**Hand-over after the visit to the tooling rental firm**

They hire out robot tooling frames to press shops and car body plants, and need a pneumatic power clamp that grips body panels at the edge and carries them. Units go out every few weeks to crews who don't know them, and come back knocked, dusty and covered in weld spatter. Their depot wants to replace worn parts with hand tools.

What they ask:

- Carry 5 kg of panel per clamp through a 2 g robot stop, on sheet from 0.8 to 2 mm. Small marks on the panel edge are accepted.
- Keep hold of the panel if the air fails.
- Size 40 (40 mm cylinder), 6 bar, G1/8 hoses. Open or close within 1.5 s.
- Both jaws swing open 50 degrees, with at least 100 mm between the gripping points. Grip at least 30 mm in from the sheet's edge.
- Bolt to their frame plate: four M8 on 30 mm across by 32 mm high, with two 8 mm dowels 30 mm apart on the centre line. The jaws must set by hand to any angle about the clamp's long axis.
- From the frame's face, no more than 170 mm forward and 80 mm back. No more than 190 mm across the open jaws.
- 2.8 kg at most.
- Separate "open" and "locked" signals, 24 V PNP, on a four-pin M12 plug. It must not report "locked" on a double sheet.
- One million cycles between overhauls.

We expect 600 a year. This is a premium product: a stopped line costs their customers more than the clamp does, though the price still has to stand beside other good clamps.

Our shop and suppliers are the usual ones for this trade: CNC machining, sheet metal, welding, castings, forgings, extrusions, plastics moulding, heat treatment, grinding, coatings, and catalogue pneumatics and sensors.

**Design reasoning**

## What the panel asks of the grip

In a 2 g stop, with gravity in line, 5 kg pulls with 5 × 3 × 9.81 = 147 N. With two gripping faces and an assumed grip factor of 0.3, the jaws must press with 147 / 0.6 = 245 N. They must do so without air.

At 6 bar a 40 mm piston gives 754 N pushing, and 633 N pulling past a 16 mm rod.

## Choices that set the layout

| Choice | Taken | Alternative | Why it loses |
|---|---|---|---|
| Holding without air | toggle locked past dead centre | check valve at the cylinder | a leak past the piston seal frees the panel |
| Form of toggle | curved slot in each hook, ending in a land that falls 0.7° | pinned 15 mm links | 2.5 mm past centre, a link gives back 0.21 mm, or 0.56 mm at each tip; the land gives back 0.03 and 0.08 mm |
| Flange | between cylinder and head | behind the cylinder | 153 + 66 = 219 mm forward; the limit is 170 |
| Tip ahead of pivot | 67 mm | 85 mm | 153 + 18 = 171 mm forward, over the limit of 170, and up to 193 mm across the open jaws, over 190 |
| Setting for sheet | shims under the tips | screw adjuster | any crew can turn it |

The piston pulls to close. A cross pin through the rod carries a roller in each hook's slot. The pivots lie 15 mm either side of the rod, and dead centre is 25 mm behind them. The stroke is 26.2 mm. A polyurethane buffer 3.8 mm thick ends it at 50°.

## Grip and lock

The jaws are estimated to spring 0.6 mm per kN. Shimmed 0.4 to 0.5 mm under the sheet's thickness, and less the teeth's bite, they hold an estimated 510 to 630 N; at 0.2 to 0.3 mm, which the model still sets, it is only 270 to 390 N. The fuller shim isn't in the model yet. On a sheet 0.5 to 0.6 mm too thick the piston can still force the lock, at up to 1600 N, with 0.96 mm of spring and some 0.2 mm of bite at dead centre; the two lands then give back 0.16 mm. That is the strength case.

| Place | At 630 N | At 1600 N |
|---|---|---|
| Cam roller | 630 × 66.7 / 27.5 = 1528 N | 1600 × 66.7 / 25 = 4270 N |
| Track roller, × 10.25 / 19.55 | 801 N | 2240 N |
| Pivot | 2158 N | 5870 N |

Locked, the land presses the piston onto its stop with 2 × 1528 × tan 0.7° = 37 N. The piston has 754 N to unlock it. A correctly shimmed sheet asks up to 0.5 + 0.16 = 0.66 mm of spring and bite at dead centre, where 1.16 mm takes the full 633 N. The closing force rises with the power 1.5 of this, so it should be about 633 × (0.66 / 1.16)^1.5 = 270 N, provided that friction stays low. So all four rollers run on 1 mm needles.

## Two hooks past one rod

The hooks are 9.5 mm thick and lie in two layers, either side of the rod's flat head. They push the cross pin opposite ways. Two track rollers take that couple on hardened support plates, so the rod does not.

The 6.5 mm cross pin bends most at the cam rollers: 2240 × 9.3 / 27 = 772 MPa in the worst case. It is therefore through-hardened bearing steel. Each pivot bush sees 5870 / (8 × 8.9) = 82 MPa then, and 30 MPa in normal use. Under load it slides only (0.33 + 0.08) × 4 / 66.7 = 0.025 mm a stroke, some 50 m in a million cycles.

The jaws bring both tips back to the rod's centre plane. Each jaw's slot fits over its hook's shank, held by one M8 bolt.

## Turning the head on its flange

The head turns on a steel bush pressed into the flange. Two cone-point M8 screws bear on the front flank of the bush's V-groove and pull the head against the flange. The frame's pattern lies 57.5 mm below the rod, so the head's corners clear 13 mm screw heads by 1.5 mm. Taken at the tips, the payload bends the flange to 147 × 133 / 1782 = 11 MPa across its upper M8 holes.

## Materials and processes at 600 a year

Cylinder, flange and head hold roughly 0.38 litre of metal: 1 kg in aluminium, 3 kg in steel. Steel alone would break the mass limit. Six hundred sets do not repay casting dies, so the pieces are cut from bar, plate and one extruded section.

| Pieces | Material | Process, and what it asks |
|---|---|---|
| Cylinder housing | 6061-T6 | solid extrusion, sawn, milled, anodised; the port rib runs full length |
| Cylinder bottom, piston | 6061-T6 | turned; round features |
| Flange, cartridge block | 6061-T6 | milled; corners suit the cutter |
| Base body, two housing halves | 7075-T6 | milled, anodised; both sides take the same pockets |
| Piston rod | 42CrMo4 | turned, milled, ground, chromed |
| Long bush, spacer sleeves | 42CrMo4 | turned; two flats milled on the bush |
| Clamping plate | 42CrMo4 | laser-cut |
| Jaws | 42CrMo4 | milled from tempered bar |
| Hooks | 16MnCr5 | laser-cut blank, milled, case-hardened, ground |
| Support plates | 16MnCr5 | milled, running face hardened and ground |
| Tips | 16MnCr5 | turned from hexagon bar, toothed, hardened, coppered against spatter |
| Cross pin, four rollers | 100Cr6 | turned, hardened through, ground |
| Pivot bushes | phosphor bronze | turned |
| Piston washer; buffer | 11SMnPb30; TPU | turned |
| Front cover; slot cover, sensor rail | 5052-H32; DC01 | laser-cut |

Seals, guide ring, rod liner, circlip, needles, dowels, screws and the sensor unit are bought.

## Signals and air

The sensor unit has two inductive heads on a rail over the cross pin's end. The "locked" head switches 1.25 mm past dead centre. Two sheets of 1.3 mm should stall the pin about 2.9 mm before it, so no signal comes. With the fuller shim, two of 0.8 mm leave a margin of 0.2 mm, since the piston can force up to 0.6 mm of excess through. The leads run inside the cartridge to the amplifier, and the M12 plug is the only electrical connection. Both air ports are on one side of the cylinder.

The cylinder has no cushion. Flow controls at the ports must hold each stroke to 1 s or slower.

## Assembly and depot work

1. Press the bush and its clamping plate into the flange; press the liner and rod seal into the cylinder and screw it on; fit the base body.
2. Push in piston and rod from behind; close with the bottom and circlip.
3. Fit cross pin, pivot pins and dowels, then greased rollers, hook and housing half on one side after the other, then the covers.
4. Bolt on the jaws at 35 N m, pressed outward. Lock on a gauge block and shim the tips.
5. Build the sensor cartridge and trim its rail, which is out of reach later; then screw it on.

With the cartridge, housing halves and two clips off, the hooks and rollers slip off their pins. The needles are loose and easily lost.

## Check against the brief

| Target | Verdict |
|---|---|
| 5 kg at 2 g | to be tested: 2 × 0.3 × 510 = 306 N against 147 N, twice the load, as is usual for a panel that could fall on someone. With 0.1 mm less shim under each tip, as in the model now, it is 2 × 0.3 × 270 = 162 N, a thin margin, so the setting must change there before release; the fuller shim costs closing force and wear |
| Sheet 0.8 to 2 mm | met: at the fuller setting, 1 to 1.9 mm under each tip suits sheets from 2.5 down to 0.7 mm, with extra shims below 1.5 mm, but each change needs gauging |
| Hold without air | to be tested; the lock needs no pressure |
| Size 40, 6 bar, G1/8 | met: 40 mm bore and two G1/8 ports; at 6 bar the 2.5 mm wall under the ports sees 0.6 × 20 / 2.5 = 4.8 MPa |
| Stroke within 1.5 s | met at 1 s |
| 50° each, 100 mm open | met: 113 mm between tips |
| 30 mm in from the edge | met: 41 mm to the front cover, whose screw heads lie either side of the sheet |
| Frame pattern | met: four 9 mm holes for M8 on 30 × 32 mm, two 8 mm dowel holes 30 mm apart on the centre line |
| Any jaw angle | met: with the cartridge turned down over the flange, only 21 mm remains for the cable plug, too little for a straight one, which bars about 80° of arc. But the jaws are alike after half a turn, and 80° is less than 180°, so every jaw angle can be set. The set screws' hold is to be tested |
| 170 forward, 80 back, 190 across | met: 153, 66 and 167 mm |
| 2.8 kg | to be weighed: the design figure is 2.1 kg, a sum by groups gives 2.4 kg |
| 24 V PNP, M12 | met: the sensor unit takes 10 to 30 V, with "locked" on pin 2 and "open" on pin 4 of its four-pin plug, both PNP |
| No "locked" on a double sheet | to be tested, first on 0.8 mm sheet, where the margin is least: two ask 0.8 + 0.4 + 0.16 = 1.36 mm of spring and bite at dead centre, against 0.96 + 0.2 = 1.16 mm, a margin that jaws softer than estimated could use up. The model's present 0.2 mm leaves none: 0.8 + 0.2 + 0.16 = 1.16 mm. If two sheets still lock, the closing air must be set below 6 bar |
| Dust and spatter | to be tested: the head is enclosed and greased, not sealed |
| One million cycles | to be tested: at a repeated 1600 N the fatigue safety in the hook's shank fillet is estimated at only 1.2, so wrong shimming costs life |
| Hand-tool repair | met for tips, jaws, rollers and sensor, and for pivot pins, which a hammer and punch drive out through their vents. Hook bushes and rod liner are pressed in, so the depot gets hooks and cylinder as spares with these already fitted, which makes the spares dearer |
| Premium price | not costed; the cost at 600 a year must be worked out and set beside other good clamps before release |

## Next

1. Grip: put the fuller shim into the model, then test hold, closing force, wear and double sheets. This holds up release.
2. Spares: price the fitted hooks and cylinder before release, or the depot cannot replace those parts.
3. Price: work out the clamp's cost at 600 a year before release.

design.py (build123d, millimetres) builds the pieces and their assembly, and ends with product, the parts list, where each made piece names the folder of its shop programs. Its other words: bodies: what moves as one, the first standing still; joins: how the copies of a body hold; joints: a tree, each at 0 in the pose drawn; holds_by: the pair that keeps a setting, or hand, or load; flexible: thin and springy; stops: copies that meet at the end of a range; loops: pins that close a linkage; followers: pushed along until they touch; cables: drawn only; order: each copy with the way it comes from, and how far; show: about six seconds of the product at work; stands: false if it is held, hung or bolted down; mounted: what a wall, door or bench holds; along: threaded on before the wire is fixed; pushed: stays until it is moved on; part_of: the larger machine; carries: the load of its use; yearly: how many are made in a year; spec: the ratings, loads, sizes and flows of such a product; drives: what moves each axis; tools: tool points with their payload. Part 1 of 2:

FILE: design.py
"""Pneumatic sheet gripper, size 40, with two hooks that open 50 degrees each and lock past dead centre."""
from math import cos, radians, sin, sqrt, tan

from build123d import *


# Head sizes run along the rod (x) from the line of the two pivots, and across it (y, z) from the rod's axis.
SIDE, CORNER = 55, 4  # section of cylinder, flange and head
EDGE, LEAD = 0.3, 0.5  # broken edges; lead-in chamfers
RUN = 0.04  # play of a running fit
TIGHT, BRONZE_TIGHT, FLANGE_TIGHT = 0.02, 0.03, 0.06  # interference of ground pins, the pivot bushes and the long bush
CLEAR = {2.5: 2.9, 4: 4.5, 5: 5.5, 6: 6.6, 8: 9}  # clearance holes
PITCH = {2.5: 0.45, 4: 0.7, 5: 0.8, 6: 1, 8: 1.25, 10: 1.5}
CORE = {2.5: 2.05, 4: 3.3, 5: 4.2, 6: 5, 8: 6.8}  # tap drills
LOCK = {4: (4.3, 7, 0.5), 5: (5.3, 9, 1), 6: (6.4, 10, 1), 8: (8.4, 13, 0.8)}  # ribbed lock washers: bore, outside, thickness

# Cylinder housing; depths from its rear face
CYL_L = 66
RIB_W, RIB_H, RIB_R = 20, 4, 1
BORE, BORE_DEPTH, BORE_LEAD = 40, 58, 1
MOUTH_D, MOUTH_DEPTH = 45, 8
CLIP_GROOVE_D, CLIP_GROOVE_W, CLIP_AT, CLIP_T = 47.5, 2.15, 3, 2  # DIN 472 45 x 2
PILOT_D, PILOT_L = 38, 4.2  # it ends clear of the long bush
WIPER_D, WIPER_L, NECK_D = 23, 6, 16.5  # the long bush's face closes the wiper's groove
LINER_D, LINER_L = 17, 5  # the rod's guide lies behind the wiper, on its clean and greased side
TIE_PITCH, TIE_SINK_D, TIE_SINK = 42, 10.5, 7.5  # four M6 x 70
PORT_D, PORT_PITCH, PORT_CORE, PORT_THREAD, PORT_DEPTH = 9.728, 0.907, 8.8, 7.4, 9  # G1/8, ISO 228
PORT_X = (-51.5, -7)  # from the front face: opening, closing
DUCT_X, DUCT_D = (-51.5, -9.8), 2.5

# Cylinder bottom, piston and rod
BOTTOM_RIM, BOTTOM_LAND, BOTTOM_L, BOTTOM_NOSE_D, BOTTOM_PLAY = 2.8, 7.8, 11, 34, 0.1  # the rim leaves the circlip 0.2
BOTTOM_GROOVE = (4, 2.7, 36.8)  # start, width, root diameter, for O-ring 36 x 2
NUT_ROOM_D, BOTTOM_ROOM, AIR_SLOT_W, AIR_SLOT_DEPTH = 22, 6, 4, 2
PISTON_D, PISTON_L, PISTON_ROOM = 39, 12, 3
BAND_GROOVE, SEAL_GROOVE = (1.3, 4, 37), (7, 3.4, 33)  # start, width, root diameter
SHIM_D, SHIM_T, SHIM_SEAT_D, GLAND_D, GLAND_L = 16, 1, 16.2, 12.4, 2
WASHER_D, WASHER_BORE, WASHER_T = 20, 10.2, 2
BUFFER_D, BUFFER_BORE, BUFFER_T = 30, 15.5, 3.8  # for 50 degrees; 5.1, 9 and 13.9 thick give 45, 30 and 15
ROD_D, ROD_TO_PIN, ROD_NOSE, ROD_LEAD = 16, 85.5, 7.3, 1.5
ROD_PLAY = 0.07  # off the ground rod: room for its chrome and for the anodising of the liner's seat, and the running play
STUD_D, STUD_L, STUD_THREAD = 10, 17, 8
FLAT_D, FLAT_T, FLAT_L = 14.5, 10.4, 35.5  # the flats pass the wiper's lips without touching
STROKE = BORE_DEPTH - (CLIP_AT + CLIP_T + BOTTOM_L) - PISTON_L - BUFFER_T
STROKE_SECONDS = 1  # the least allowed: the cylinder has no cushion, and each port takes a flow control valve of the cell

# Flange and swivel
FLANGE_T, FLANGE_DROP = 17, 87.5
MOUNT_Z, MOUNT_PITCH, DOWEL_D = -57.5, (30, 32), 8  # four M8 and two 8 H7 dowels toward the tooling frame
BUSH_D, BUSH_BORE, BUSH_L, BUSH_AT = 28.5, 17, 26.5, 4.5
BUSH_COLLAR, BUSH_NECK_D, PLATE_T, PLATE_PLAY = 2.5, 24, 3, 0.3
NECK_FLATS, LIP_RELIEF = 21.5, 1  # flats for the clamping plate's fork; room for the wiping lip
VEE_ROOT_D, VEE_FROM, VEE_TO = 24, 18.5, 21  # the floor of the bush's V-groove
LUG_W, LUG_R = 7, 20  # the lug keys the clamping plate in the flange
RECESS, BUSH_STEP, PLATE_GROOVE_W = BUSH_AT + BUSH_COLLAR + PLATE_T, FLANGE_T - BUSH_AT - LEAD, PLATE_T + PLATE_PLAY

# Base body and housing halves
BASE_X, STEP_X, FRONT_X = -58, -41.5, 22.5
TONGUE, POCKET_DEPTH = 30, 9.6  # the pocket's anodised faces take the hook's tilt before its bush can cock
HALF_T, HALF_PLAY = (SIDE - TONGUE) / 2, 0.15  # its pins place a half, so its ends stand free
SET_SCREW_X = -50
SOCKET_DEPTH, ROD_WAY_END = 14.5, 7.5
POCKET = [(-24.6, -30, 0), (21.3, -30, 0), (11.5, -18.5, 5), (11.5, 26, 16), (-17.5, 26, 25), (-42.5, 6, 11)]  # x, y, radius
CASE_SCREW_X, CASE_SCREW_Y, SINK_D, CASE_SINK, CASE_THREAD = (-36, 17), 18, 9.2, 6.3, 10.5
CASE_SCREWS = [(x, s * CASE_SCREW_Y) for x in CASE_SCREW_X for s in (-1, 1)]
STEADY_AT, STEADY_D, STEADY_L, STEADY_DEPTH = (17, -3), 5, 14, 7.5  # the dowel that clocks each half
TRACK_W, TRACK_X = 13.1, (-28.5, -0.5)
SUPPORT_X, SUPPORT_Z, SUPPORT_SINK, SUPPORT_MOUTH = -20, 4.6, 4.5, 6
SUPPORT_L, SUPPORT_W, SUPPORT_T, SUPPORT_R, SUPPORT_THREAD = 22, 14, 10, 3.5, 8
SEAT_PLAY, SEAT_R = 0.1, 3.2  # round the support plate
COVER_T = 3
COVER_SCREW_Y, COVER_THREAD = 12, 13.7
LID_X, LID_L, LID_W, LID_T, LID_R, LID_SCREW_X = -11, 54, 20, 1, 5, 10  # slot cover
LID_PLAY = 0.35

# Toggle: the slot in each hook is an arc, and works as a link of its radius on a crank to its centre.
# Past dead centre it runs on as a ground land that falls slightly, so the gripped sheet holds the piston on its stop.
# Needles, cam slots, tracks, pivot bushes and the hooks' faces are packed with lithium EP grease, NLGI 2, as they are fitted.
PIVOT_Y = 15
PIVOT_D, PIVOT_L, PIVOT_DEPTH, PIVOT_BUSH_D = 8, 28, 10, 11
PIVOT_SEAT, VENT_D = 9, 3  # the pin stops on the floor of a blind seat, and is driven out through the vent
CRANK, LINK, SLOT_FROM = 25, 15, 32
PAST_CENTRE, LAND_L, LAND_FALL = 2.5, 2.8, 0.7  # travel on the land; its length; its fall in degrees
OPENING, AJAR = 50, 4  # degrees that each hook opens, and stands open as drawn
BITE, OVERRUN = 0.25, 1.4  # degrees that the cam's play lets an empty hook fall in until the tips meet, and swing on when open
PIN_D, PIN_L, PIN_LOW, SLIP = 6.5, 55, -26, 0.02  # all slips onto the cross pin, between two clips
PIN_CLIP_GROOVE, PIN_CLIP_D, PIN_CLIP_T = 5, 11, 0.7  # DIN 6799 5
CAM_ROLLER_D, CAM_ROLLER_L, CAM_PLAY, TRACK_ROLLER_D, TRACK_ROLLER_L = 12, 10, 0.4, 13, 6
NEEDLES, NEEDLE_D = 23, 1  # a full row in each roller, DIN 5402
ROLLER_BORE = PIN_D + 2 * NEEDLE_D + SLIP
SLEEVE_D, SLEEVE_BORE, SLEEVE_L = 11, 6.6, 1.2  # loose; they keep the needles in
END_PLAY, SIDE_PLAY = 0.1, 0.05
CAM_ROLLER_Z = FLAT_T / 2 + SIDE_PLAY
TRACK_ROLLER_Z = CAM_ROLLER_Z + CAM_ROLLER_L + SLEEVE_L + 2 * SIDE_PLAY
SLEEVE_Z = (CAM_ROLLER_Z + CAM_ROLLER_L + SIDE_PLAY, TRACK_ROLLER_Z + TRACK_ROLLER_L + SIDE_PLAY)
PIN_CLIP_Z, PIN_GROOVE_W = SLEEVE_Z[1] + SLEEVE_L, PIN_CLIP_T + SIDE_PLAY
PIN_GROOVES = [(z - PIN_LOW, PIN_GROOVE_W, PIN_CLIP_GROOVE) for z in (-PIN_CLIP_Z - PIN_GROOVE_W, PIN_CLIP_Z)]

# Hook and jaw, from the pivot; corners are x, y, radius
HOOK_T = 9.5
HOOK_Z = (TONGUE - POCKET_DEPTH - HOOK_T) / 2
LOBE_R, LOBE_FROM, LOBE_ARC = 28, 199, 88
BOLT_AT, BOLT_HOLE, SHANK_W, SHANK_END = (37.5, -32), 8.2, 14, 47
SHANK_PLAY = 0.05  # off the ground shank, in the jaw's milled slot; it is taken up outward as the jaw is bolted on
SHANK_OUT, SHANK_IN = BOLT_AT[1] - (SHANK_W - SHANK_PLAY) / 2, BOLT_AT[1] + (SHANK_W - SHANK_PLAY) / 2
HOOK_ARM = [(19, SHANK_OUT, 2), (SHANK_END, SHANK_OUT, 3), (SHANK_END, SHANK_IN, 3), (26.5, SHANK_IN, 3.2)]
HOOK_HEAD = [(10, -5, 5), (10, 4.5, 10), (-13, 26.3, 20), (-40.5, 26.3, 9.3)]
JAW_H, JAW_REAR, JAW_W, JAW_SLOT_END, JAW_SLOT_R, NUT_FLOOR = 22, 28.5, 22, 48, 3.2, 2.5
NUT_SLOT_W = 13.2  # holds an M8 nut, 13 across flats, ISO 7040
NUT_THREAD = 6.8  # of the full-height lock nut
TIP_AT, TIP_FACE, TIP_THREAD = (67, 2.5), (10.5, -9), 15.5
JAW_BACK = [(JAW_REAR, BOLT_AT[1] - JAW_W / 2, 0.8), (54, BOLT_AT[1] - JAW_W / 2, 5), (77.3, -12.5, 3)]
JAW_THROAT = [(53.5, -1.5, 2), (49.5, BOLT_AT[1] + JAW_W / 2, 7), (JAW_REAR, BOLT_AT[1] + JAW_W / 2, 0.8)]
TIP_AF, TIP_HEAD, TIP_SHANK, TIP_PAD_D = 13, 4.9, 14, 11.5
TOOTH_H, TOOTH_PITCH, TOOTH_ROWS, TOOTH_LAND = 1.25, 2.5, 5, 0.1  # sixteen points, which bite into the sheet
TOOTH_DEPTH = (TOOTH_PITCH - TOOTH_LAND) / 2
TIP_RELIEF_D, TIP_RELIEF_L = 6.3, 2.5
TIP_TURN = (0, 60)  # each tip stops where its thread seats, so the two rows of teeth cross
# The locked gap is gauged and shimmed to 0.2 to 0.3 under the sheet. With all play taken up it is 1.06, for a sheet of 1.3;
# under each tip, 1.8 in all suits a sheet of 0.7, 1.7 one of 0.9, and the washer alone one of 2.3;
# 0.1 more under one tip suits a sheet 0.1 thinner
TIP_WASHER_T, TIP_SHIMS, TIP_SHIM_SIZE = 1, (0.3, 0.2), (8.1, 14)
TIP_STACK = TIP_WASHER_T + sum(TIP_SHIMS)

# Sensor cartridge
BLOCK_W, BLOCK_H, BLOCK_SCREW_Y = 46, 15, 10
BLOCK_SCREWS = [(CASE_SCREW_X[1], s * BLOCK_SCREW_Y) for s in (-1, 1)]
ROOM_X, ROOM_L, ROOM_W, ROOM_H, ROOM_R = -12.5, 50, 42, 8.7, 5.5  # the sensor heads, of 1.5 range, lie 0.7 over the cross pin
RAIL_L, RAIL_W, RAIL_T, RAIL_Y, RAIL_THREAD = 45, 8, 3, 8, 4
RAIL_PITCH, RAIL_TAPS, RAIL_SLOTS = 4, (0, 4, 5, 6, 7), (2, 9)  # places of its threads and slots, in pitches from the shut head
RAIL_SLOT_W, RAIL_TRIM = 3, 1  # the rail slides so far each way, to set the shut signal to the middle of the land
SENSOR_W, SENSOR_L, SENSOR_T = 9, 16, 3.5
SENSOR_REACH = 3  # a head switches when the cross pin's axis is so near to its middle
WIRE_HOLE, WIRE_HOLE_D, NOZZLE_BORE = (-13.3, 15.3), 11, 6  # the sensor heads pass through it on their leads
AMP_X, AMP_SIDE, AMP_Y, AMP_SCREW_X, AMP_SEAT = -10, 18, (-10, 23), -14, 13.7
ELBOW_W, PLUG_D, PLUG_L, PLUG_ROOT_D, PLUG_PIN_CIRCLE = 15.5, 12, 17.5, 13, 5  # M12 x 1, A-coded, IEC 61076-2-101
ELBOW_SCREW_AT = (-5.3, -4.3)
WINDOW_AT, WINDOW_SIZE, AMP_BEVEL = (1, 12.5), (13, 14), 0.8
LENS_PITCH, LENS_W, LENS_DROP = 4.4, 3.6, 1.5
BOARD_X, BOARD_Y, BOARD_SIZE = 5.4, 8, (1.6, 26, 14)
CAP_D, CAP_T, CAP_TAB, CAP_TURN = 16, 1.6, 22.5, (-9, 217)  # the port plugs are pulled out when the hoses go on


def polar(radius, angle, about=(0, 0)):
    return about[0] + radius * cos(radians(angle)), about[1] + radius * sin(radians(angle))


def pin_x(opening):
    """Where the cross pin stands when the hooks are so many degrees open."""
    x, y = polar(CRANK, 180 - opening)
    return x + sqrt(LINK**2 - (PIVOT_Y - y) ** 2)


PIN_SHUT = -CRANK - PAST_CENTRE
PIN_OPEN, PIN_X = PIN_SHUT + STROKE, pin_x(AJAR)
RAIL_X = -CRANK - PAST_CENTRE / 2 - SENSOR_REACH  # the shut head: it stays off until the toggle is past dead centre
SENSOR_X, RAIL_SCREW_X = (RAIL_X, RAIL_X + RAIL_TAPS[-1] * RAIL_PITCH), [RAIL_X + k * RAIL_PITCH for k in RAIL_SLOTS]
CAM_CENTRE, LAND_WAY = polar(CRANK, 180 - AJAR), 90 + LAND_FALL - AJAR
HEAD_L, HEAD_X = FRONT_X - STEP_X, (FRONT_X + STEP_X) / 2
CYL_X = BASE_X - FLANGE_T
UP, DOWN = (Align.CENTER, Align.CENTER, Align.MIN), (Align.CENTER, Align.CENTER, Align.MAX)


# Shared sketches and features

def corner_at(sketch, x, y):
    return sketch.vertices().sort_by_distance((x, y, 0))[0]


def rounded(corners):
    with BuildSketch(mode=Mode.PRIVATE) as outline:
        Polygon(*[c[:2] for c in corners], align=None)
        for x, y, radius in corners:
            if radius:
                fillet(corner_at(outline, x, y), radius)
    return outline.sketch


def body_section():
    with BuildSketch(mode=Mode.PRIVATE) as outline:
        Rectangle(SIDE, SIDE)
        chamfer(outline.vertices(), CORNER)
    return outline.sketch


def cylinder_section():
    with BuildSketch(mode=Mode.PRIVATE) as outline:
        add(body_section())
        with Locations((-SIDE / 2, 0)):
            Rectangle(2 * RIB_H, RIB_W)
        fillet([v for v in outline.vertices() if abs(v.Y) < RIB_W], RIB_R)
    return outline.sketch


def flange_outline():
    with BuildSketch(mode=Mode.PRIVATE) as outline:
        with Locations((0, SIDE / 2)):
            Rectangle(SIDE, SIDE / 2 + FLANGE_DROP, align=(Align.CENTER, Align.MAX))
        chamfer(outline.vertices().group_by(Axis.Y)[-1], CORNER)
    return outline.sketch


def hook_outline():
    with BuildSketch(mode=Mode.PRIVATE) as outline:
        with BuildLine():
            lobe = CenterArc((0, 0), LOBE_R, LOBE_FROM, LOBE_ARC)
            Polyline(lobe @ 1, *[c[:2] for c in HOOK_ARM + HOOK_HEAD], lobe @ 0)
        make_face()
        for x, y, radius in [(*polar(LOBE_R, LOBE_FROM + LOBE_ARC), JAW_SLOT_R), *HOOK_ARM, *HOOK_HEAD]:
            fillet(corner_at(outline, x, y), radius)
    return outline.sketch


def cam_slot():
    """The inner flank carries the grip and has the true radius; the play lies at the outer one."""
    with BuildSketch(mode=Mode.PRIVATE) as slot:
        radius, width = LINK + CAM_PLAY / 2, CAM_ROLLER_D + CAM_PLAY
        with BuildLine(mode=Mode.PRIVATE):
            path = CenterArc(CAM_CENTRE, radius, SLOT_FROM - AJAR, 90 + LAND_FALL - SLOT_FROM)
        SlotArc(path, width)
        with Locations(polar(LAND_L / 2, LAND_WAY + 90, polar(radius, LAND_WAY, CAM_CENTRE))):
            SlotCenterToCenter(LAND_L, width, rotation=LAND_WAY + 90)
    return slot.sketch


def jaw_outline():
    return rounded([*JAW_BACK, *[(*polar(reach, -AJAR, TIP_AT), 1) for reach in TIP_FACE], *JAW_THROAT])


def jaw_slot(width):
    with BuildSketch(mode=Mode.PRIVATE) as slot:
        with Locations((JAW_SLOT_END, BOLT_AT[1])):
            RectangleRounded(JAW_SLOT_END - JAW_REAR + 8, width, JAW_SLOT_R, align=(Align.MAX, Align.CENTER))
    return slot.sketch


def track():
    with BuildSketch(mode=Mode.PRIVATE) as slot:
        SlotCenterPoint((sum(TRACK_X) / 2, 0), (TRACK_X[1], 0), TRACK_W)
    return slot.sketch


def support_seat():
    with BuildSketch(mode=Mode.PRIVATE) as seat:
        with Locations((SUPPORT_X, -TRACK_W / 2 - SUPPORT_W)):
            RectangleRounded(SUPPORT_L + SEAT_PLAY, SUPPORT_W + SUPPORT_R, SEAT_R, align=(Align.CENTER, Align.MIN))
    return seat.sketch


def lid_outline(play=0.0):
    with BuildSketch(mode=Mode.PRIVATE) as outline:
        with Locations((LID_X, 0)):
            RectangleRounded(LID_L + 2 * play, LID_W + 2 * play, LID_R + play)
    return outline.sketch


def lug_notch():
    with BuildSketch(mode=Mode.PRIVATE) as notch:
        SlotCenterPoint((0, -LUG_R + LUG_W / 2), (0, -LUG_R), LUG_W)
    return notch.sketch


def fork_mouth():
    with BuildSketch(mode=Mode.PRIVATE) as mouth:
        SlotCenterPoint((0, PILOT_D / 2), (0, 0), BUSH_NECK_D + 2 * PLATE_PLAY)
        Rectangle(NECK_FLATS + PLATE_PLAY, 2 * PILOT_D, mode=Mode.INTERSECT)
    return mouth.sketch


def sensor_room():
    with BuildSketch(mode=Mode.PRIVATE) as room:
        with Locations((ROOM_X, 0)):
            RectangleRounded(ROOM_L, ROOM_W, ROOM_R)
    return room.sketch


def rail_slot(place):
    with BuildSketch(mode=Mode.PRIVATE) as slot:
        with Locations((place * RAIL_PITCH, 0)):
            SlotCenterToCenter(2 * RAIL_TRIM, RAIL_SLOT_W)
    return slot.sketch


def half_section(points):
    """Half the section of a turned piece, from (diameter, z) points."""
    with BuildSketch(Plane.XZ, mode=Mode.PRIVATE) as half:
        Polygon(*[(d / 2, z) for d, z in points], align=None)
    return half.sketch


def groove(d, start, width, root):
    return [(d, start), (root, start), (root, start + width), (d, start + width)]


def drilled_depth(size, thread):
    return thread + 2 * PITCH[size]


def tapped(size, thread):
    """A blind tapped hole down from z = 0, with its lead-in, run-out and drill point."""
    core, deep = CORE[size], drilled_depth(size, thread)
    with BuildPart(mode=Mode.PRIVATE) as hole:
        revolve(half_section([(0, 0), (size + 2 * EDGE, 0), (size, -EDGE), (size, -thread), (core, -thread), (core, -deep),
                              (0, -deep - core / 2 * tan(radians(20)))]), Axis.Z)
    return hole.part


def seat(d, depth, lead=LEAD):
    """A bore down from z = 0, with a lead-in."""
    with BuildPart(mode=Mode.PRIVATE) as hole:
        revolve(half_section([(0, 0), (d + 2 * lead, 0), (d, -lead), (d, -depth), (0, -depth)]), Axis.Z)
    return hole.part


def facing(origin, way):
    return Plane(origin, z_dir=way).location


def ring(bore, outside, length, edge=0.0):
    with BuildPart() as piece:
        with BuildSketch():
            Circle(outside / 2)
            if bore:
                Circle(bore / 2, mode=Mode.SUBTRACT)
        extrude(amount=length)
        if edge:
            chamfer(piece.edges().filter_by(GeomType.CIRCLE), edge)
    return piece.part


# Made pieces

def make_cylinder_housing():
    with BuildPart() as housing:
        extrude(Plane.YZ * cylinder_section(), -CYL_L)
        chamfer(housing.faces().filter_by(Axis.X).edges(), EDGE)
        with BuildSketch(Plane.YZ):
            Circle((PILOT_D - RUN) / 2)
        extrude(amount=PILOT_L)
        chamfer(housing.faces().sort_by(Axis.X)[-1].edges(), LEAD)
        with Locations(facing((-CYL_L, 0, 0), (-1, 0, 0))):
            add(seat(MOUTH_D, MOUTH_DEPTH, EDGE), mode=Mode.SUBTRACT)
            Cylinder(BORE / 2, BORE_DEPTH, align=DOWN, mode=Mode.SUBTRACT)
            with Locations((0, 0, -MOUTH_DEPTH)):  # 30 degree lead-in for the seals
                Cone(BORE / 2, BORE / 2 + BORE_LEAD * tan(radians(30)), BORE_LEAD, align=DOWN, mode=Mode.SUBTRACT)
            with Locations((0, 0, -CLIP_AT)):
                Cylinder(CLIP_GROOVE_D / 2, CLIP_GROOVE_W, align=DOWN, mode=Mode.SUBTRACT)
            with GridLocations(TIE_PITCH, TIE_PITCH, 2, 2):
                CounterBoreHole(CLEAR[6] / 2, TIE_SINK_D / 2, TIE_SINK)
        with Locations(facing((PILOT_L, 0, 0), (1, 0, 0))):
            add(seat(WIPER_D, WIPER_L), mode=Mode.SUBTRACT)
            with Locations((0, 0, -WIPER_L)):
                add(seat(LINER_D, LINER_L + EDGE, EDGE), mode=Mode.SUBTRACT)
            Hole(NECK_D / 2)
        with Locations(*[facing((x, -SIDE / 2 - RIB_H, 0), (0, -1, 0)) for x in PORT_X]):
            add(seat(PORT_D, PORT_THREAD, EDGE), mode=Mode.SUBTRACT)
            Hole(PORT_CORE / 2, PORT_DEPTH)
        with Locations(*[facing((x, -SIDE / 2, 0), (0, -1, 0)) for x in DUCT_X]):
            Hole(DUCT_D / 2, SIDE / 2)
    return housing.part


def make_cylinder_bottom():
    rim, plug = MOUTH_D - BOTTOM_PLAY, BORE - BOTTOM_PLAY
    with BuildPart() as bottom:
        revolve(half_section([(0, 0), (rim, 0), (rim, BOTTOM_RIM), (plug, BOTTOM_RIM), *groove(plug, *BOTTOM_GROOVE),
                              (plug, BOTTOM_LAND - LEAD), (plug - 2 * LEAD, BOTTOM_LAND), (BOTTOM_NOSE_D, BOTTOM_LAND),
                              (BOTTOM_NOSE_D, BOTTOM_L), (0, BOTTOM_L)]), Axis.Z)
        with Locations((0, 0, BOTTOM_L)):
            Hole(NUT_ROOM_D / 2, BOTTOM_ROOM)
            Box(BORE, AIR_SLOT_W, AIR_SLOT_DEPTH, align=DOWN, mode=Mode.SUBTRACT)  # lets air under the seated piston
    return bottom.part


def make_piston():
    with BuildPart() as piston:
        revolve(half_section([(0, 0), (PISTON_D, 0), *groove(PISTON_D, *BAND_GROOVE), *groove(PISTON_D, *SEAL_GROOVE),
                              (PISTON_D, PISTON_L - LEAD), (PISTON_D - 2 * LEAD, PISTON_L), (0, PISTON_L)]), Axis.Z)
        Hole(NUT_ROOM_D / 2, PISTON_ROOM)
        with Locations((0, 0, PISTON_L)):
            Hole(SHIM_SEAT_D / 2, SHIM_T)
            CounterBoreHole((STUD_D + RUN) / 2, GLAND_D / 2, SHIM_T + GLAND_L)
    return piston.part


def make_piston_washer():
    return ring(WASHER_BORE, WASHER_D, WASHER_T)


def make_buffer():
    return ring(BUFFER_BORE, BUFFER_D, BUFFER_T)


def make_piston_rod():
    d, end = ROD_D - ROD_PLAY, ROD_TO_PIN + ROD_NOSE
    with BuildPart() as rod:
        revolve(half_section([(0, -STUD_L), (STUD_D - 2, -STUD_L), (STUD_D, 1 - STUD_L), (STUD_D, 0), (d, 0),
                              (d, end - FLAT_L - ROD_LEAD), (FLAT_D, end - FLAT_L), (FLAT_D, end - LEAD),
                              (FLAT_D - 2 * LEAD, end), (0, end)]), Axis.Z)
        with Locations(*[(0, s * (FLAT_T + ROD_D) / 2, end) for s in (-1, 1)]):
            Box(ROD_D, ROD_D, FLAT_L, align=DOWN, mode=Mode.SUBTRACT)
        with Locations(facing((0, FLAT_T / 2, ROD_TO_PIN), (0, 1, 0))):
            add(seat(PIN_D + SLIP, FLAT_T, EDGE), mode=Mode.SUBTRACT)
    return rod.part


def make_flange():
    with BuildPart() as flange:
        extrude(Plane.YZ * flange_outline(), FLANGE_T)
        chamfer(flange.faces().filter_by(Axis.X).edges(), EDGE)
        with Locations(facing((0, 0, 0), (-1, 0, 0))):
            add(seat(PILOT_D, RECESS), mode=Mode.SUBTRACT)
            with Locations((0, 0, -RECESS)):
                add(seat(BUSH_D, FLANGE_T, EDGE), mode=Mode.SUBTRACT)
            with GridLocations(TIE_PITCH, TIE_PITCH, 2, 2):
                add(seat(6, FLANGE_T, EDGE), mode=Mode.SUBTRACT)
        extrude(Plane.YZ * lug_notch(), RECESS, mode=Mode.SUBTRACT)
        with Locations(Plane((0, 0, MOUNT_Z), x_dir=(0, 1, 0), z_dir=(-1, 0, 0))):
            with GridLocations(*MOUNT_PITCH, 2, 2):
                add(seat(CLEAR[8], FLANGE_T), mode=Mode.SUBTRACT)
            with GridLocations(MOUNT_PITCH[0], 0, 2, 1):
                add(seat(DOWEL_D, FLANGE_T), mode=Mode.SUBTRACT)
    return flange.part


def make_long_bush():
    fast, journal = BUSH_D + FLANGE_TIGHT, BUSH_D - RUN
    flank = (journal - VEE_ROOT_D) / 2
    with BuildPart() as bush:
        revolve(half_section([(0, 0), (fast, 0), *groove(fast, BUSH_COLLAR, PLATE_GROOVE_W, BUSH_NECK_D),
                              (fast, BUSH_STEP - LEAD), (journal, BUSH_STEP), (journal, VEE_FROM - flank), (VEE_ROOT_D, VEE_FROM),
                              (VEE_ROOT_D, VEE_TO), (journal, VEE_TO + flank), (journal, BUSH_L - LEAD),
                              (journal - 2 * LEAD, BUSH_L), (0, BUSH_L)]), Axis.Z)
        with Locations((0, 0, BUSH_L)):
            add(seat(BUSH_BORE, BUSH_L), mode=Mode.SUBTRACT)
        Cone(BUSH_BORE / 2 + LIP_RELIEF, BUSH_BORE / 2, LIP_RELIEF, align=UP, mode=Mode.SUBTRACT)
        with Locations((0, 0, BUSH_COLLAR)), GridLocations(NECK_FLATS + BUSH_D, 0, 2, 1):
            Box(BUSH_D, BUSH_D, PLATE_GROOVE_W, align=UP, mode=Mode.SUBTRACT)
    return bush.part


def make_clamping_plate():
    with BuildPart() as plate:
        with BuildSketch() as fork:
            Circle((PILOT_D - PLATE_PLAY) / 2)
            SlotCenterPoint((0, 0), (0, -LUG_R), LUG_W - PLATE_PLAY)
            add(fork_mouth(), mode=Mode.SUBTRACT)
            fillet(fork.vertices().group_by(Axis.Y)[-1], 1)
        extrude(amount=PLATE_T)
    return plate.part


def make_base_body():
    with BuildPart() as base:
        extrude(Plane.YZ.offset(BASE_X) * body_section(), STEP_X - BASE_X)
        chamfer(base.faces().sort_by(Axis.X)[0].edges(), EDGE)
        with Locations((HEAD_X, 0, 0)):
            Box(HEAD_L, SIDE, TONGUE)
        with Locations(facing((BASE_X, 0, 0), (-1, 0, 0))):
            add(seat(BUSH_D, SOCKET_DEPTH), mode=Mode.SUBTRACT)
            Hole(NECK_D / 2, ROD_WAY_END - BASE_X)
        for side in (Rot(0, 0, 0), Rot(180, 0, 0)):  # each face takes one hook
            extrude(side * Pos(0, 0, -TONGUE / 2) * rounded(POCKET), POCKET_DEPTH, mode=Mode.SUBTRACT)
            with Locations(side * Pos(SET_SCREW_X, 0, SIDE / 2)):
                add(seat(8, (SIDE - BUSH_D) / 2 + 1, EDGE), mode=Mode.SUBTRACT)
            with Locations(*[side * Pos(x, y, TONGUE / 2) for x, y in CASE_SCREWS]):
                add(tapped(5, CASE_THREAD), mode=Mode.SUBTRACT)
            with Locations(side * Pos(0, PIVOT_Y, TONGUE / 2 - POCKET_DEPTH)):
                add(seat(PIVOT_D - TIGHT, PIVOT_SEAT), mode=Mode.SUBTRACT)
                Hole(VENT_D / 2)
            with Locations(side * Pos(*STEADY_AT, TONGUE / 2)):
                add(seat(STEADY_D - TIGHT, STEADY_DEPTH), mode=Mode.SUBTRACT)
            with Locations(side * facing((FRONT_X, COVER_SCREW_Y, 0), (1, 0, 0))):
                add(tapped(4, COVER_THREAD), mode=Mode.SUBTRACT)
    return base.part


def housing_half():
    """What both halves share; z = 0 is the face that lies on the tongue."""
    with BuildPart(mode=Mode.PRIVATE) as half:
        with Locations((HEAD_X, 0, 0)):
            Box(HEAD_L - 2 * HALF_PLAY, SIDE, HALF_T, align=UP)
        chamfer(half.edges().filter_by(Axis.X).group_by(Axis.Z)[-1], CORNER)
        chamfer(half.faces().sort_by(Axis.Z)[0].edges(), EDGE)
        extrude(track(), HALF_T, mode=Mode.SUBTRACT)
        extrude(support_seat(), SUPPORT_T + SEAT_PLAY, mode=Mode.SUBTRACT)
        with Locations(*[(x, y, HALF_T) for x, y in CASE_SCREWS]):
            CounterBoreHole(CLEAR[5] / 2, SINK_D / 2, CASE_SINK)
        with Locations(facing((0, PIVOT_Y, 0), (0, 0, -1))):
            add(seat(PIVOT_D + SLIP, PIVOT_DEPTH), mode=Mode.SUBTRACT)
        with Locations(facing((*STEADY_AT, 0), (0, 0, -1))):
            add(seat(STEADY_D + SLIP, STEADY_DEPTH), mode=Mode.SUBTRACT)
        with Locations((SUPPORT_X, -SIDE / 2, 0)):  # the counterbore opens to the seam, with no feather edge
            Box(SUPPORT_MOUTH, 2 * SUPPORT_SINK, 2 * SUPPORT_Z, mode=Mode.SUBTRACT)
        with Locations(facing((SUPPORT_X, -SIDE / 2, SUPPORT_Z), (0, -1, 0))):
            CounterBoreHole(CLEAR[5] / 2, SINK_D / 2, SUPPORT_SINK, SUPPORT_W)
    return half.part


def make_upper_half():
    with BuildPart() as half:
        add(housing_half())
        with Locations(*[(x, y, HALF_T) for x, y in BLOCK_SCREWS]):
            add(seat(5, HALF_T, EDGE), mode=Mode.SUBTRACT)
    return half.part


def make_lower_half():
    with BuildPart() as half:
        add(housing_half())
        extrude(Plane.XY.offset(HALF_T) * lid_outline(LID_PLAY), -LID_T, mode=Mode.SUBTRACT)
        with Locations((LID_SCREW_X, 0, HALF_T - LID_T)):
            add(seat(4, HALF_T, EDGE), mode=Mode.SUBTRACT)
    return half.part


def make_support_plate():
    """y = 0 is the face that the track roller runs on."""
    with BuildPart() as plate:
        with BuildSketch() as outline:
            Rectangle(SUPPORT_L, SUPPORT_W, align=(Align.CENTER, Align.MAX))
            fillet(outline.vertices().group_by(Axis.Y)[0], SUPPORT_R)
            chamfer(outline.vertices().group_by(Axis.Y)[-1], LEAD)
        extrude(amount=SUPPORT_T)
        with Locations(facing((0, -SUPPORT_W, SUPPORT_Z - SEAT_PLAY), (0, -1, 0))):
            add(tapped(5, SUPPORT_THREAD), mode=Mode.SUBTRACT)
    return plate.part


def make_cross_pin():
    with BuildPart() as pin:
        revolve(half_section([(0, 0), (PIN_D - 2 * EDGE, 0), (PIN_D, EDGE), *[p for sizes in PIN_GROOVES for p in groove(PIN_D, *sizes)],
                              (PIN_D, PIN_L - EDGE), (PIN_D - 2 * EDGE, PIN_L), (0, PIN_L)]), Axis.Z)
    return pin.part


def make_cam_roller():
    return ring(ROLLER_BORE, CAM_ROLLER_D, CAM_ROLLER_L, EDGE)


def make_track_roller():
    return ring(ROLLER_BORE, TRACK_ROLLER_D, TRACK_ROLLER_L, EDGE)


def make_spacer_sleeve():
    return ring(SLEEVE_BORE, SLEEVE_D, SLEEVE_L)


def make_pivot_bush():
    """Pressing it in closes the bore by about the interference."""
    return ring(PIVOT_D + RUN + BRONZE_TIGHT, PIVOT_BUSH_D + BRONZE_TIGHT, HOOK_T, EDGE)


def make_hook():
    with BuildPart() as hook:
        extrude(hook_outline(), HOOK_T)
        chamfer(hook.faces().filter_by(Axis.Z).edges(), EDGE)
        # After hardening the land is ground flat, and the rise before it in tangent strokes within 0.02 of its arc
        extrude(cam_slot(), HOOK_T, both=True, mode=Mode.SUBTRACT)
        with Locations((0, 0, HOOK_T)):
            add(seat(PIVOT_BUSH_D, HOOK_T, EDGE), mode=Mode.SUBTRACT)
            with Locations(BOLT_AT):
                add(seat(BOLT_HOLE, HOOK_T, EDGE), mode=Mode.SUBTRACT)
    return hook.part


TIP_SEAT = Plane((*TIP_AT, 0), x_dir=(0, 0, 1), z_dir=(*polar(1, 90 - AJAR), 0))  # square to the sheet when shut


def make_jaw():
    with BuildPart() as jaw:
        extrude(jaw_outline(), JAW_H / 2, both=True)
        chamfer(jaw.faces().filter_by(Axis.Z).edges(), LEAD)
        extrude(Plane.XY.offset(NUT_FLOOR) * jaw_slot(NUT_SLOT_W), JAW_H, mode=Mode.SUBTRACT)  # keeps the nut from turning
        extrude(Plane.XY.offset(JAW_H / 2 - LEAD) * jaw_slot(NUT_SLOT_W), 2 * LEAD, taper=-45, mode=Mode.SUBTRACT)  # its lead-in
        extrude(Plane.XY.offset(-HOOK_Z) * jaw_slot(SHANK_W), -JAW_H, mode=Mode.SUBTRACT)  # keys the jaw to the hook
        with Locations(BOLT_AT):
            Hole(BOLT_HOLE / 2)
        with Locations(TIP_SEAT):
            add(tapped(8, TIP_THREAD), mode=Mode.SUBTRACT)
    return jaw.part


def make_tip():
    top, corners = TIP_HEAD + TOOTH_H, TIP_AF + 3
    with BuildPart() as tip:
        revolve(half_section([(0, -TIP_SHANK), (6, -TIP_SHANK), (8, 1 - TIP_SHANK), (8, -TIP_RELIEF_L), (TIP_RELIEF_D, -TIP_RELIEF_L),
                              (TIP_RELIEF_D, 0), (corners, 0), (corners, TIP_HEAD - 1), (TIP_AF - LEAD, TIP_HEAD),
                              (TIP_PAD_D, TIP_HEAD), (TIP_PAD_D, top), (0, top)]), Axis.Z)
        with BuildSketch():
            RegularPolygon(TIP_AF / 2, 6, major_radius=False)
        extrude(amount=2 * TIP_SHANK, both=True, mode=Mode.INTERSECT)
        for plane in (Plane.XZ, Plane.YZ):  # crossed 90 degree grooves leave the teeth
            with BuildSketch(plane):
                with Locations((0, top - TOOTH_DEPTH)), GridLocations(TOOTH_PITCH, 0, TOOTH_ROWS, 1):
                    Polygon((0, 0), (TOOTH_DEPTH, TOOTH_DEPTH), (-TOOTH_DEPTH, TOOTH_DEPTH), align=None)
            extrude(amount=TIP_AF, both=True, mode=Mode.SUBTRACT)
    return tip.part


def make_front_cover():
    with BuildPart() as cover:
        extrude(body_section(), COVER_T)
        with GridLocations(2 * COVER_SCREW_Y, 0, 2, 1):
            Hole(CLEAR[4] / 2)
    return cover.part


def make_slot_cover():
    with BuildPart() as cover:
        extrude(lid_outline(), LID_T)
        with Locations((LID_SCREW_X, 0)):
            Hole(CLEAR[4] / 2)
    return cover.part


def make_cartridge_block():
    with BuildPart() as block:
        with Locations((HEAD_X, 0, 0)):
            Box(HEAD_L, BLOCK_W, BLOCK_H, align=UP)
        chamfer(block.faces().filter_by(Axis.Z).edges(), EDGE)
        extrude(sensor_room(), ROOM_H, mode=Mode.SUBTRACT)
        with Locations(*BLOCK_SCREWS):
            Hole(CLEAR[5] / 2)
        with Locations(WIRE_HOLE):
            Hole(WIRE_HOLE_D / 2)
        with Locations((AMP_SCREW_X, 0, BLOCK_H)):
            add(seat(5, BLOCK_H, EDGE), mode=Mode.SUBTRACT)
        with Locations(*[facing((x, RAIL_Y, ROOM_H), (0, 0, -1)) for x in RAIL_SCREW_X]):
            add(tapped(2.5, RAIL_THREAD), mode=Mode.SUBTRACT)
    return block.part


def make_sensor_rail():
    """The origin lies at the shut head's thread."""
    with BuildPart() as rail:
        with BuildSketch():
            with Locations((RAIL_SLOTS[-1] * RAIL_PITCH / 2, 0)):
                RectangleRounded(RAIL_L, RAIL_W, 1)
            add([rail_slot(place) for place in RAIL_SLOTS], mode=Mode.SUBTRACT)
        extrude(amount=RAIL_T)
        with Locations(*[(place * RAIL_PITCH, 0) for place in RAIL_TAPS]):  # M2.5: the open head moves along for smaller angles
            Hole(2.5 / 2)
    return rail.part


# Bought pieces

def key_socket(across, depth):
    with BuildPart(mode=Mode.PRIVATE) as socket:
        with BuildSketch():
            RegularPolygon(across / 2, 6, major_radius=False)
        extrude(amount=-depth)
    return socket.part


def make_socket_screw(size, length, high=None):
    head, key = {2.5: (4.5, 2), 4: (7, 3), 5: (8.5, 4), 6: (10, 5)}[size]
    high, edge = high or size, size / 10
    with BuildPart() as screw:
        revolve(half_section([(0, -length), (size - 2 * edge, -length), (size, edge - length), (size, 0), (head, 0),
                              (head, high - edge), (head - 2 * edge, high), (0, high)]), Axis.Z)
        with Locations((0, 0, high)):
            add(key_socket(key, 0.55 * high), mode=Mode.SUBTRACT)
    return screw.part


def make_countersunk_screw():
    with BuildPart() as screw:  # M2.5 x 6
        revolve(half_section([(0, -6), (2, -6), (2.5, -5.75), (2.5, -1.55), (5.6, 0), (0, 0)]), Axis.Z)
        add(key_socket(1.5, 1.1), mode=Mode.SUBTRACT)
    return screw.part


def make_set_screw():
    with BuildPart() as screw:  # DIN 914 M8 x 12
        revolve(half_section([(0, -12), (2, -12), (8, -9), (8, -0.6), (6.8, 0), (0, 0)]), Axis.Z)
        add(key_socket(4, 4.5), mode=Mode.SUBTRACT)
    return screw.part


def hexagon(across, high):
    with BuildPart(mode=Mode.PRIVATE) as head:
        with BuildSketch():
            RegularPolygon(across / 2, 6, major_radius=False)
        extrude(amount=high)
        revolve(half_section([(0, 0), (across - 0.2, 0), (across + 3, 1.2), (across + 3, high - 1.2), (across - 0.2, high), (0, high)]),
                Axis.Z, mode=Mode.INTERSECT)
    return head.part


def make_jaw_bolt():
    with BuildPart() as bolt:  # M8 x 30
        Cylinder(4, 30, align=DOWN)
        chamfer(bolt.edges().sort_by(Axis.Z)[0], 0.6)
        add(hexagon(13, 5.3))
        with Locations((0, 0, -30)):  # the cupped end of a rolled thread
            Cone(2.8, 1, 0.5, align=UP, mode=Mode.SUBTRACT)
    return bolt.part


def make_lock_nut():
    with BuildPart() as nut:  # M8 with nylon insert
        add(hexagon(13, NUT_THREAD))
        Cylinder(6.1, 9.2, align=UP)
        fillet(nut.edges().sort_by(Axis.Z)[-1], 1.1)
        with Locations((0, 0, 9.2)):  # the insert lies under the rolled rim
            CounterBoreHole(4, 4.8, 0.6)
    return nut.part


def make_piston_nut():
    with BuildPart() as nut:  # M10, thin
        add(hexagon(16, 5))
        Hole(STUD_D / 2)
    return nut.part


def make_o_ring(bore, cord):
    with BuildPart() as o_ring:
        Torus((bore + cord) / 2, cord / 2)
    return o_ring.part


def make_circlip():
    with BuildPart() as clip:
        with BuildSketch():
            Circle(CLIP_GROOVE_D / 2)
            with Locations((0.9, 0)):
                Circle(20.3, mode=Mode.SUBTRACT)
            with PolarLocations(19, 2, -20, 80):
                Circle(3.2)
                Circle(1.25, mode=Mode.SUBTRACT)
            Polygon((0, 0), polar(30, -12), polar(30, 12), align=None, mode=Mode.SUBTRACT)
        extrude(amount=CLIP_T)
    return clip.part


def make_pin_clip():
    with BuildPart() as clip:
        with BuildSketch():
            Circle(PIN_CLIP_D / 2)
            Circle(PIN_CLIP_GROOVE / 2, mode=Mode.SUBTRACT)
            Rectangle(PIN_CLIP_D, 4.1, align=(Align.MIN, Align.CENTER), mode=Mode.SUBTRACT)
        extrude(amount=PIN_CLIP_T)
    return clip.part


def make_needles(roller_length):
    circle = (ROLLER_BORE - NEEDLE_D) / 2
    with BuildPart() as row:
        with BuildSketch():
            Circle(circle + NEEDLE_D / 5)
            Circle(circle - NEEDLE_D / 5, mode=Mode.SUBTRACT)
            with PolarLocations(circle, NEEDLES):
                Circle(NEEDLE_D / 2)
        extrude(amount=roller_length - 2 * END_PLAY)
    return row.part


def make_piston_seal():
    root, lip = SEAL_GROOVE[2], BORE + 1  # the lips are drawn free
    with BuildPart() as seal:
        revolve(half_section([(root, 0), (lip - 1, 0), (lip, 0.3), (lip, 0.8), (lip - 2, 1.4), (lip, 2), (lip, 2.5), (lip - 1, 2.8), (root, 2.8)]), Axis.Z)
    return seal.part


def make_guide_band():
    with BuildPart() as band:
        add(ring(BAND_GROOVE[2], BORE - 2 * RUN, BAND_GROOVE[1] - 2 * END_PLAY))
        Box(BORE, 1.5, PISTON_L, align=(Align.MIN, Align.CENTER, Align.CENTER), mode=Mode.SUBTRACT)
    return band.part


def make_wiper():
    with BuildPart() as wiper:  # pressure lips toward the piston, wiping lip toward the head; drawn free
        revolve(half_section([(ROD_D - 0.6, 0), (ROD_D + 2, 0), (ROD_D + 3.5, 2.5), (WIPER_D - 2, 0), (WIPER_D + 0.4, 0), (WIPER_D + 0.4, 1),
                              (WIPER_D, 3), (WIPER_D, WIPER_L), (ROD_D - 0.6, WIPER_L), (ROD_D, 4), (ROD_D, 3), (ROD_D - 0.6, 1)]), Axis.Z)
    return wiper.part


def make_port_plug():
    with BuildPart() as plug:
        Cylinder(CAP_D / 2, CAP_T, align=UP)
        fillet(plug.edges().sort_by(Axis.Z)[-1], 0.5)
        with BuildSketch() as tab:  # pull tab, blended into the cap
            Circle(CAP_D / 2)
            Rectangle(CAP_TAB, 8, align=(Align.MIN, Align.CENTER))
            fillet([corner_at(tab, CAP_D / 2, y) for y in (-4, 4)], 4)
            with Locations((14, 0)):
                Rectangle(11, 4.4, mode=Mode.SUBTRACT)
        extrude(amount=1)
        with BuildSketch():
            with Locations((CAP_TAB - 1, 0)):
                SlotOverall(12, 3.4, rotation=90)
        extrude(amount=2)
        fillet(plug.faces().sort_by(Axis.Z)[-1].edges(), 0.3)
        with BuildSketch(Plane.XY.offset(2)):  # ribs on the grip
            with Locations((CAP_TAB - 1, 0)), GridLocations(1, 0, 3, 1):
                SlotOverall(9.4, 0.5, rotation=90)
        extrude(amount=0.4)
        with BuildSketch(Plane.XY.offset(CAP_T)):  # a dish round the gate's pip
            Circle(3.6)
            Circle(1.2, mode=Mode.SUBTRACT)
        extrude(amount=-0.4, mode=Mode.SUBTRACT)
        stem, crest = PORT_CORE - EDGE, PORT_D + 2 * RUN
        barbs = [p for z in (-5.4, -3.6, -1.8) for p in ((stem, z), (crest, z + 0.8), (crest, z + 1.8))]  # they catch in the thread
        revolve(half_section([(stem - 2, 0), (stem - 2, -5.4), *barbs]), Axis.Z)
    return plug.part


def make_amplifier():
    length, middle, screw_x = AMP_Y[1] - AMP_Y[0], sum(AMP_Y) / 2, AMP_SCREW_X - AMP_X
    with BuildPart() as case:
        with Locations((0, middle, 0)):
            Box(AMP_SIDE, length, AMP_SIDE, align=UP)
        top = case.edges().group_by(Axis.Z)[-1]
        chamfer(top.filter_by(Axis.Y) + top.group_by(Axis.Y)[-1], AMP_BEVEL)
        with BuildSketch(Plane.XY.offset(1)):  # room for the board
            Polygon((0.5, -8), (7, -8), (7, 21), (-7, 21), (-7, 6), (0.5, 6), align=None)
        extrude(amount=AMP_SIDE - 3, mode=Mode.SUBTRACT)
        with Locations((WIRE_HOLE[0] - AMP_X, WIRE_HOLE[1], 1)):  # a nozzle lines the leads' hole and clocks the case
            Cylinder(WIRE_HOLE_D / 2 - END_PLAY, BLOCK_H - ROOM_H + 1 - END_PLAY, align=DOWN)
            Hole(NOZZLE_BORE / 2, BLOCK_H - ROOM_H + 1)
        with BuildSketch(Plane.XY.offset(AMP_SEAT)):
            SlotCenterPoint((-AMP_SIDE / 2, 0), (screw_x, 0), SINK_D)
        extrude(amount=AMP_SIDE, mode=Mode.SUBTRACT)
        with Locations((1.2, 0, AMP_SEAT - 1)):
            Box(1.2, 12, 4, align=UP)
        with Locations((screw_x, 0)):
            Hole(CLEAR[5] / 2)
        with Locations((*WINDOW_AT, AMP_SIDE)):
            Box(*WINDOW_SIZE, 2, mode=Mode.SUBTRACT)
        with Locations((-AMP_SIDE / 2, WINDOW_AT[1], AMP_SIDE)), GridLocations(0, LENS_PITCH, 1, 3):  # the lenses run on round the edge
            Box(AMP_SIDE / 2, LENS_W, 2 * LENS_DROP, mode=Mode.SUBTRACT)
        with Locations((0, AMP_Y[0], AMP_SIDE)):  # the notch that indexes the elbow
            Box(2.4, 3.6, 3, mode=Mode.SUBTRACT)
        with Locations(facing((3.5, AMP_Y[0], AMP_SIDE / 2), (0, -1, 0))):
            Hole(4, 2.5)
    return case.part


def make_lamp_window():
    with BuildPart() as window:
        Box(*WINDOW_SIZE, 1, align=DOWN)
        edge = -AMP_SIDE / 2 - WINDOW_AT[0]
        for y in (-LENS_PITCH, 0, LENS_PITCH):  # a domed lens each for the green, yellow and red lamp
            with BuildSketch(Plane.XZ.offset(y)) as lens:
                with BuildLine():
                    dome = ThreePointArc((-6, 0), (0, 1.3), (6, 0))
                    Line(dome @ 1, dome @ 0)
                make_face()
                with Locations((edge, 0)):
                    Rectangle(AMP_SIDE / 4, LENS_DROP, align=(Align.MIN, Align.MAX))
                fillet(corner_at(lens, edge, 0), AMP_BEVEL)
            extrude(amount=LENS_W / 2, both=True)
    return window.part


def make_sensor_board():
    with BuildPart() as board:
        Box(*BOARD_SIZE, align=(Align.MIN, Align.CENTER, Align.CENTER))
        with Locations((0, -4, 0)):  # evaluation chip
            Box(1.2, 5, 4, align=(Align.MAX, Align.CENTER, Align.CENTER))
        with Locations((0, WINDOW_AT[1] - BOARD_Y, 5.5)), GridLocations(0, LENS_PITCH, 1, 3):  # lamps
            Box(1.2, 2, 1.2, align=(Align.MAX, Align.CENTER, Align.CENTER))
        with Locations((0, -6, -4.5)), GridLocations(0, 5, 1, 2):  # PNP outputs
            Box(1, 3, 1.4, align=(Align.MAX, Align.CENTER, Align.CENTER))
    return board.part


def make_plug_elbow():
    crests = [p for k in range(6) for p in ((PLUG_D, 8.8 + k), (PLUG_D - 1, 9.2 + k), (PLUG_D, 9.6 + k))]
    with BuildPart() as elbow:
        with BuildSketch(Plane.XZ) as side:
            Rectangle(AMP_SIDE, AMP_SIDE)
            fillet(corner_at(side, AMP_SIDE, -AMP_SIDE), AMP_SIDE / 2)
        extrude(amount=ELBOW_W / 2, both=True)
        fillet(elbow.faces().sort_by(Axis.Y)[0].edges(), 0.5)
        barrel = half_section([(0, 0), (PLUG_ROOT_D + 1, 0), (PLUG_ROOT_D, 0.6), (PLUG_ROOT_D, 7.5), (PLUG_D, 8.2), *crests,
                               (PLUG_D, PLUG_L - 2), (PLUG_D - 1, PLUG_L - 1), (0, PLUG_L - 1)])  # the insert stands 1 proud
        revolve(Pos(-AMP_SIDE / 2, 0, 0) * Rot(0, -90, 0) * barrel, Axis.X)
        with Locations(facing((-AMP_SIDE / 2 - PLUG_L, 0, 0), (-1, 0, 0))):
            Hole(5, PLUG_L + 4)
        with Locations((0.5, 2, -4)):  # room for the leads
            Box(14, ELBOW_W, 10.5, align=UP, mode=Mode.SUBTRACT)
        with Locations((0, 0, AMP_SIDE / 2)):
            Box(AMP_SIDE - 2.4, ELBOW_W - 3, 1.3, align=DOWN, mode=Mode.SUBTRACT)
            with Locations((0, ELBOW_W / 2 + 0.8)):
                Box(2.4, 2, 1.5, align=DOWN)
        with Locations(facing((ELBOW_SCREW_AT[0], -ELBOW_W / 2, ELBOW_SCREW_AT[1]), (0, -1, 0))):
            Hole(3.1, 1.5)
    return elbow.part


def make_elbow_lid():
    with BuildPart() as lid:
        Box(AMP_SIDE - 2.4, ELBOW_W - 3, 1, align=UP)
    return lid.part


def make_elbow_screw():
    with BuildPart() as screw:  # the head of the sensor unit's own screw
        Cylinder(2.8, 1.8, align=UP)
        fillet(screw.edges().sort_by(Axis.Z)[-1], 0.6)
        with Locations((0, 0, 1.8)):
            add(key_socket(2.5, 1), mode=Mode.SUBTRACT)
    return screw.part

def make_plug_insert():
    with BuildPart() as insert:
        Cylinder(5, PLUG_L, align=UP)
        with Locations((0, 0, PLUG_L)):
            Hole(4.2, 9)
            with Locations((-4.2, 0)):  # coding key
                Cylinder(0.7, 9, align=DOWN)
        with PolarLocations(PLUG_PIN_CIRCLE / 2, 4, 45):
            Hole(0.5)
    return insert.part


def make_sensor_head():
    """The sensing face is z = 0, over the origin; its shoulder lies against the rail's edge."""
    shoulder = RAIL_Y - RAIL_W / 2
    with BuildPart() as head:
        with Locations((0, SENSOR_L / 2 - shoulder)):
            Box(SENSOR_W, SENSOR_L, SENSOR_T, align=UP)
        Box(SENSOR_W, 2 * shoulder, SENSOR_T + RAIL_T - EDGE, align=UP)
        with Locations(facing((0, RAIL_Y, 0), (0, 0, -1))):
            CounterSinkHole(1.35, 2.8, counter_sink_angle=90)
    return head.part


# Places
AXIS = Pos(0, 0, FLANGE_DROP)
SIDES = (AXIS, AXIS * Rot(180, 0, 0))  # the head's two sides are alike, half a turn apart about the rod
HOOKS = [side * Pos(0, -PIVOT_Y, 0) for side in SIDES]
REAR_X, SHOULDER_X = CYL_X - CYL_L, PIN_X - ROD_TO_PIN
BOTTOM_X, PISTON_X = REAR_X + CLIP_AT + CLIP_T, SHOULDER_X - PISTON_L
TIES = [(y, z) for y in (-TIE_PITCH / 2, TIE_PITCH / 2) for z in (-TIE_PITCH / 2, TIE_PITCH / 2)]
SET_SCREW_Z = VEE_ROOT_D / 2 + (SET_SCREW_X + 1) - (CYL_X + BUSH_AT + VEE_TO) + 12  # its cone bears on the groove's front flank
SUPPORT_SCREW = Pos(SUPPORT_X, SUPPORT_SINK - SIDE / 2, TONGUE / 2 + SUPPORT_Z) * Rot(90, 0, 0)
BLOCK_Z = FLANGE_DROP + SIDE / 2
RAIL_Z, AMP_Z = BLOCK_Z + ROOM_H - RAIL_T, BLOCK_Z + BLOCK_H
PLUG_Y, PLUG_Z = AMP_Y[0] - ELBOW_W / 2, AMP_Z + AMP_SIDE / 2
ELBOW = Pos(AMP_X, PLUG_Y, PLUG_Z)
PLUG = ELBOW * Pos(-AMP_SIDE / 2, 0, 0) * Rot(0, -90, 0)
FLIP = Rot(180, 0, 0)


def on_rod(x, y=0, z=0):
    """A piece's z along the rod, toward the jaws."""
    return AXIS * Pos(x, y, z) * Plane.YZ.location


def on_washer(size):
    return Pos(0, 0, LOCK[size][2])


if __name__ == "__main__":
    hook, jaw, tip, pivot_bush, support = make_hook(), make_jaw(), make_tip(), make_pivot_bush(), make_support_plate()
    cam_roller, track_roller, sleeve = make_cam_roller(), make_track_roller(), make_spacer_sleeve()
    washer = {size: ring(*sizes) for size, sizes in LOCK.items()}
    tie_seats = [on_rod(REAR_X + TIE_SINK, y, z) * FLIP for y, z in TIES]
    case_seats = [side * Pos(x, y, SIDE / 2 - CASE_SINK) for side in SIDES for x, y in CASE_SCREWS]
    support_seats = [side * SUPPORT_SCREW for side in SIDES]
    block_seats = [Pos(x, y, AMP_Z) for x, y in BLOCK_SCREWS]
    amplifier_seat = Pos(AMP_SCREW_X, 0, AMP_Z + AMP_SEAT)
    cover_seats = [on_rod(FRONT_X + COVER_T, s * COVER_SCREW_Y) for s in (-1, 1)]
    lid_seat = SIDES[1] * Pos(LID_SCREW_X, 0, SIDE / 2)
    bolt_seats = [place * Pos(*BOLT_AT, -HOOK_Z - HOOK_T) * FLIP for place in HOOKS]
    assembly = Compound(children=[
        AXIS * Pos(CYL_X, 0, 0) * make_flange(),  # Flange-1
        AXIS * Pos(CYL_X, 0, 0) * make_cylinder_housing(),  # Cylinder housing-1
        on_rod(CYL_X + BUSH_AT) * make_long_bush(),  # Long bush-1
        on_rod(CYL_X + PILOT_L - WIPER_L - EDGE - LINER_L) * ring(ROD_D + RUN, LINER_D + RUN, LINER_L),  # Bush liner-1
        on_rod(CYL_X + BUSH_AT + BUSH_COLLAR) * make_clamping_plate(),  # Clamping plate-1
        on_rod(CYL_X + PILOT_L - WIPER_L) * make_wiper(),  # Wiper seal-1
        *[place * washer[6] for place in tie_seats],  # Lock washer 6
        *[place * on_washer(6) * make_socket_screw(6, 70) for place in tie_seats],  # Cylinder screw
        on_rod(BOTTOM_X) * make_cylinder_bottom(),  # Cylinder bottom-1
        on_rod(BOTTOM_X + BOTTOM_GROOVE[0] + BOTTOM_GROOVE[1] / 2) * make_o_ring(36, 2),  # Bottom O-ring-1
        on_rod(REAR_X + CLIP_AT) * make_circlip(),  # Circlip-1
        *[AXIS * Pos(CYL_X + x, -SIDE / 2 - RIB_H, 0) * Rot(90, 0, turn) * make_port_plug() for x, turn in zip(PORT_X, CAP_TURN)],  # Port plug
        on_rod(SHOULDER_X) * make_piston_rod(),  # Piston rod-1
        on_rod(SHOULDER_X) * make_buffer(),  # Buffer-1
        on_rod(SHOULDER_X - SHIM_T) * ring(STUD_D + 0.1, SHIM_D, SHIM_T),  # Piston shim-1
        on_rod(SHOULDER_X - SHIM_T - GLAND_L / 2) * make_o_ring(STUD_D, 1.5),  # Rod O-ring-1
        on_rod(PISTON_X) * make_piston(),  # Piston-1
        on_rod(PISTON_X + SEAL_GROOVE[0] + EDGE) * make_piston_seal(),  # Piston seal-1
        on_rod(PISTON_X + BAND_GROOVE[0] + END_PLAY) * make_guide_band(),  # Guide band-1
        on_rod(PISTON_X + PISTON_ROOM) * FLIP * make_piston_washer(),  # Piston washer-1
        on_rod(PISTON_X + PISTON_ROOM - WASHER_T) * FLIP * make_piston_nut(),  # Piston nut-1
        AXIS * Pos(PIN_X, 0, PIN_LOW) * make_cross_pin(),  # Cross pin-1
        *[side * Pos(PIN_X, 0, -CAM_ROLLER_Z - CAM_ROLLER_L) * cam_roller for side in SIDES],  # Cam roller
        *[side * Pos(PIN_X, 0, END_PLAY - CAM_ROLLER_Z - CAM_ROLLER_L) * make_needles(CAM_ROLLER_L) for side in SIDES],  # Cam needles
        *[side * Pos(PIN_X, 0, TRACK_ROLLER_Z) * track_roller for side in SIDES],  # Track roller
        *[side * Pos(PIN_X, 0, TRACK_ROLLER_Z + END_PLAY) * make_needles(TRACK_ROLLER_L) for side in SIDES],  # Track needles
        *[side * Pos(PIN_X, 0, z) * sleeve for side in SIDES for z in SLEEVE_Z],  # Spacer sleeve
        *[side * Pos(PIN_X, 0, PIN_CLIP_Z) * make_pin_clip() for side in SIDES],  # Pin clip
        AXIS * make_base_body(),  # Base body-1
        *[side * Pos(SET_SCREW_X, 0, SET_SCREW_Z) * make_set_screw() for side in SIDES],  # Set screw
        *[place * Pos(0, 0, POCKET_DEPTH + PIVOT_SEAT - TONGUE / 2 - PIVOT_L) * ring(0, PIVOT_D, PIVOT_L, 0.8) for place in HOOKS],  # Pivot pin
        *[side * Pos(*STEADY_AT, (TONGUE - STEADY_L) / 2) * ring(0, STEADY_D, STEADY_L, LEAD) for side in SIDES],  # Dowel
        SIDES[0] * Pos(0, 0, TONGUE / 2) * make_upper_half(),  # Upper housing half-1
        SIDES[1] * Pos(0, 0, TONGUE / 2) * make_lower_half(),  # Lower housing half-1
        *[side * Pos(SUPPORT_X, -TRACK_W / 2, TONGUE / 2 + SEAT_PLAY) * support for side in SIDES],  # Support plate
        *[place * washer[5] for place in [*case_seats, *support_seats, *block_seats, amplifier_seat]],  # Lock washer 5
        *[place * on_washer(5) * make_socket_screw(5, 16) for place in case_seats],  # Housing screw
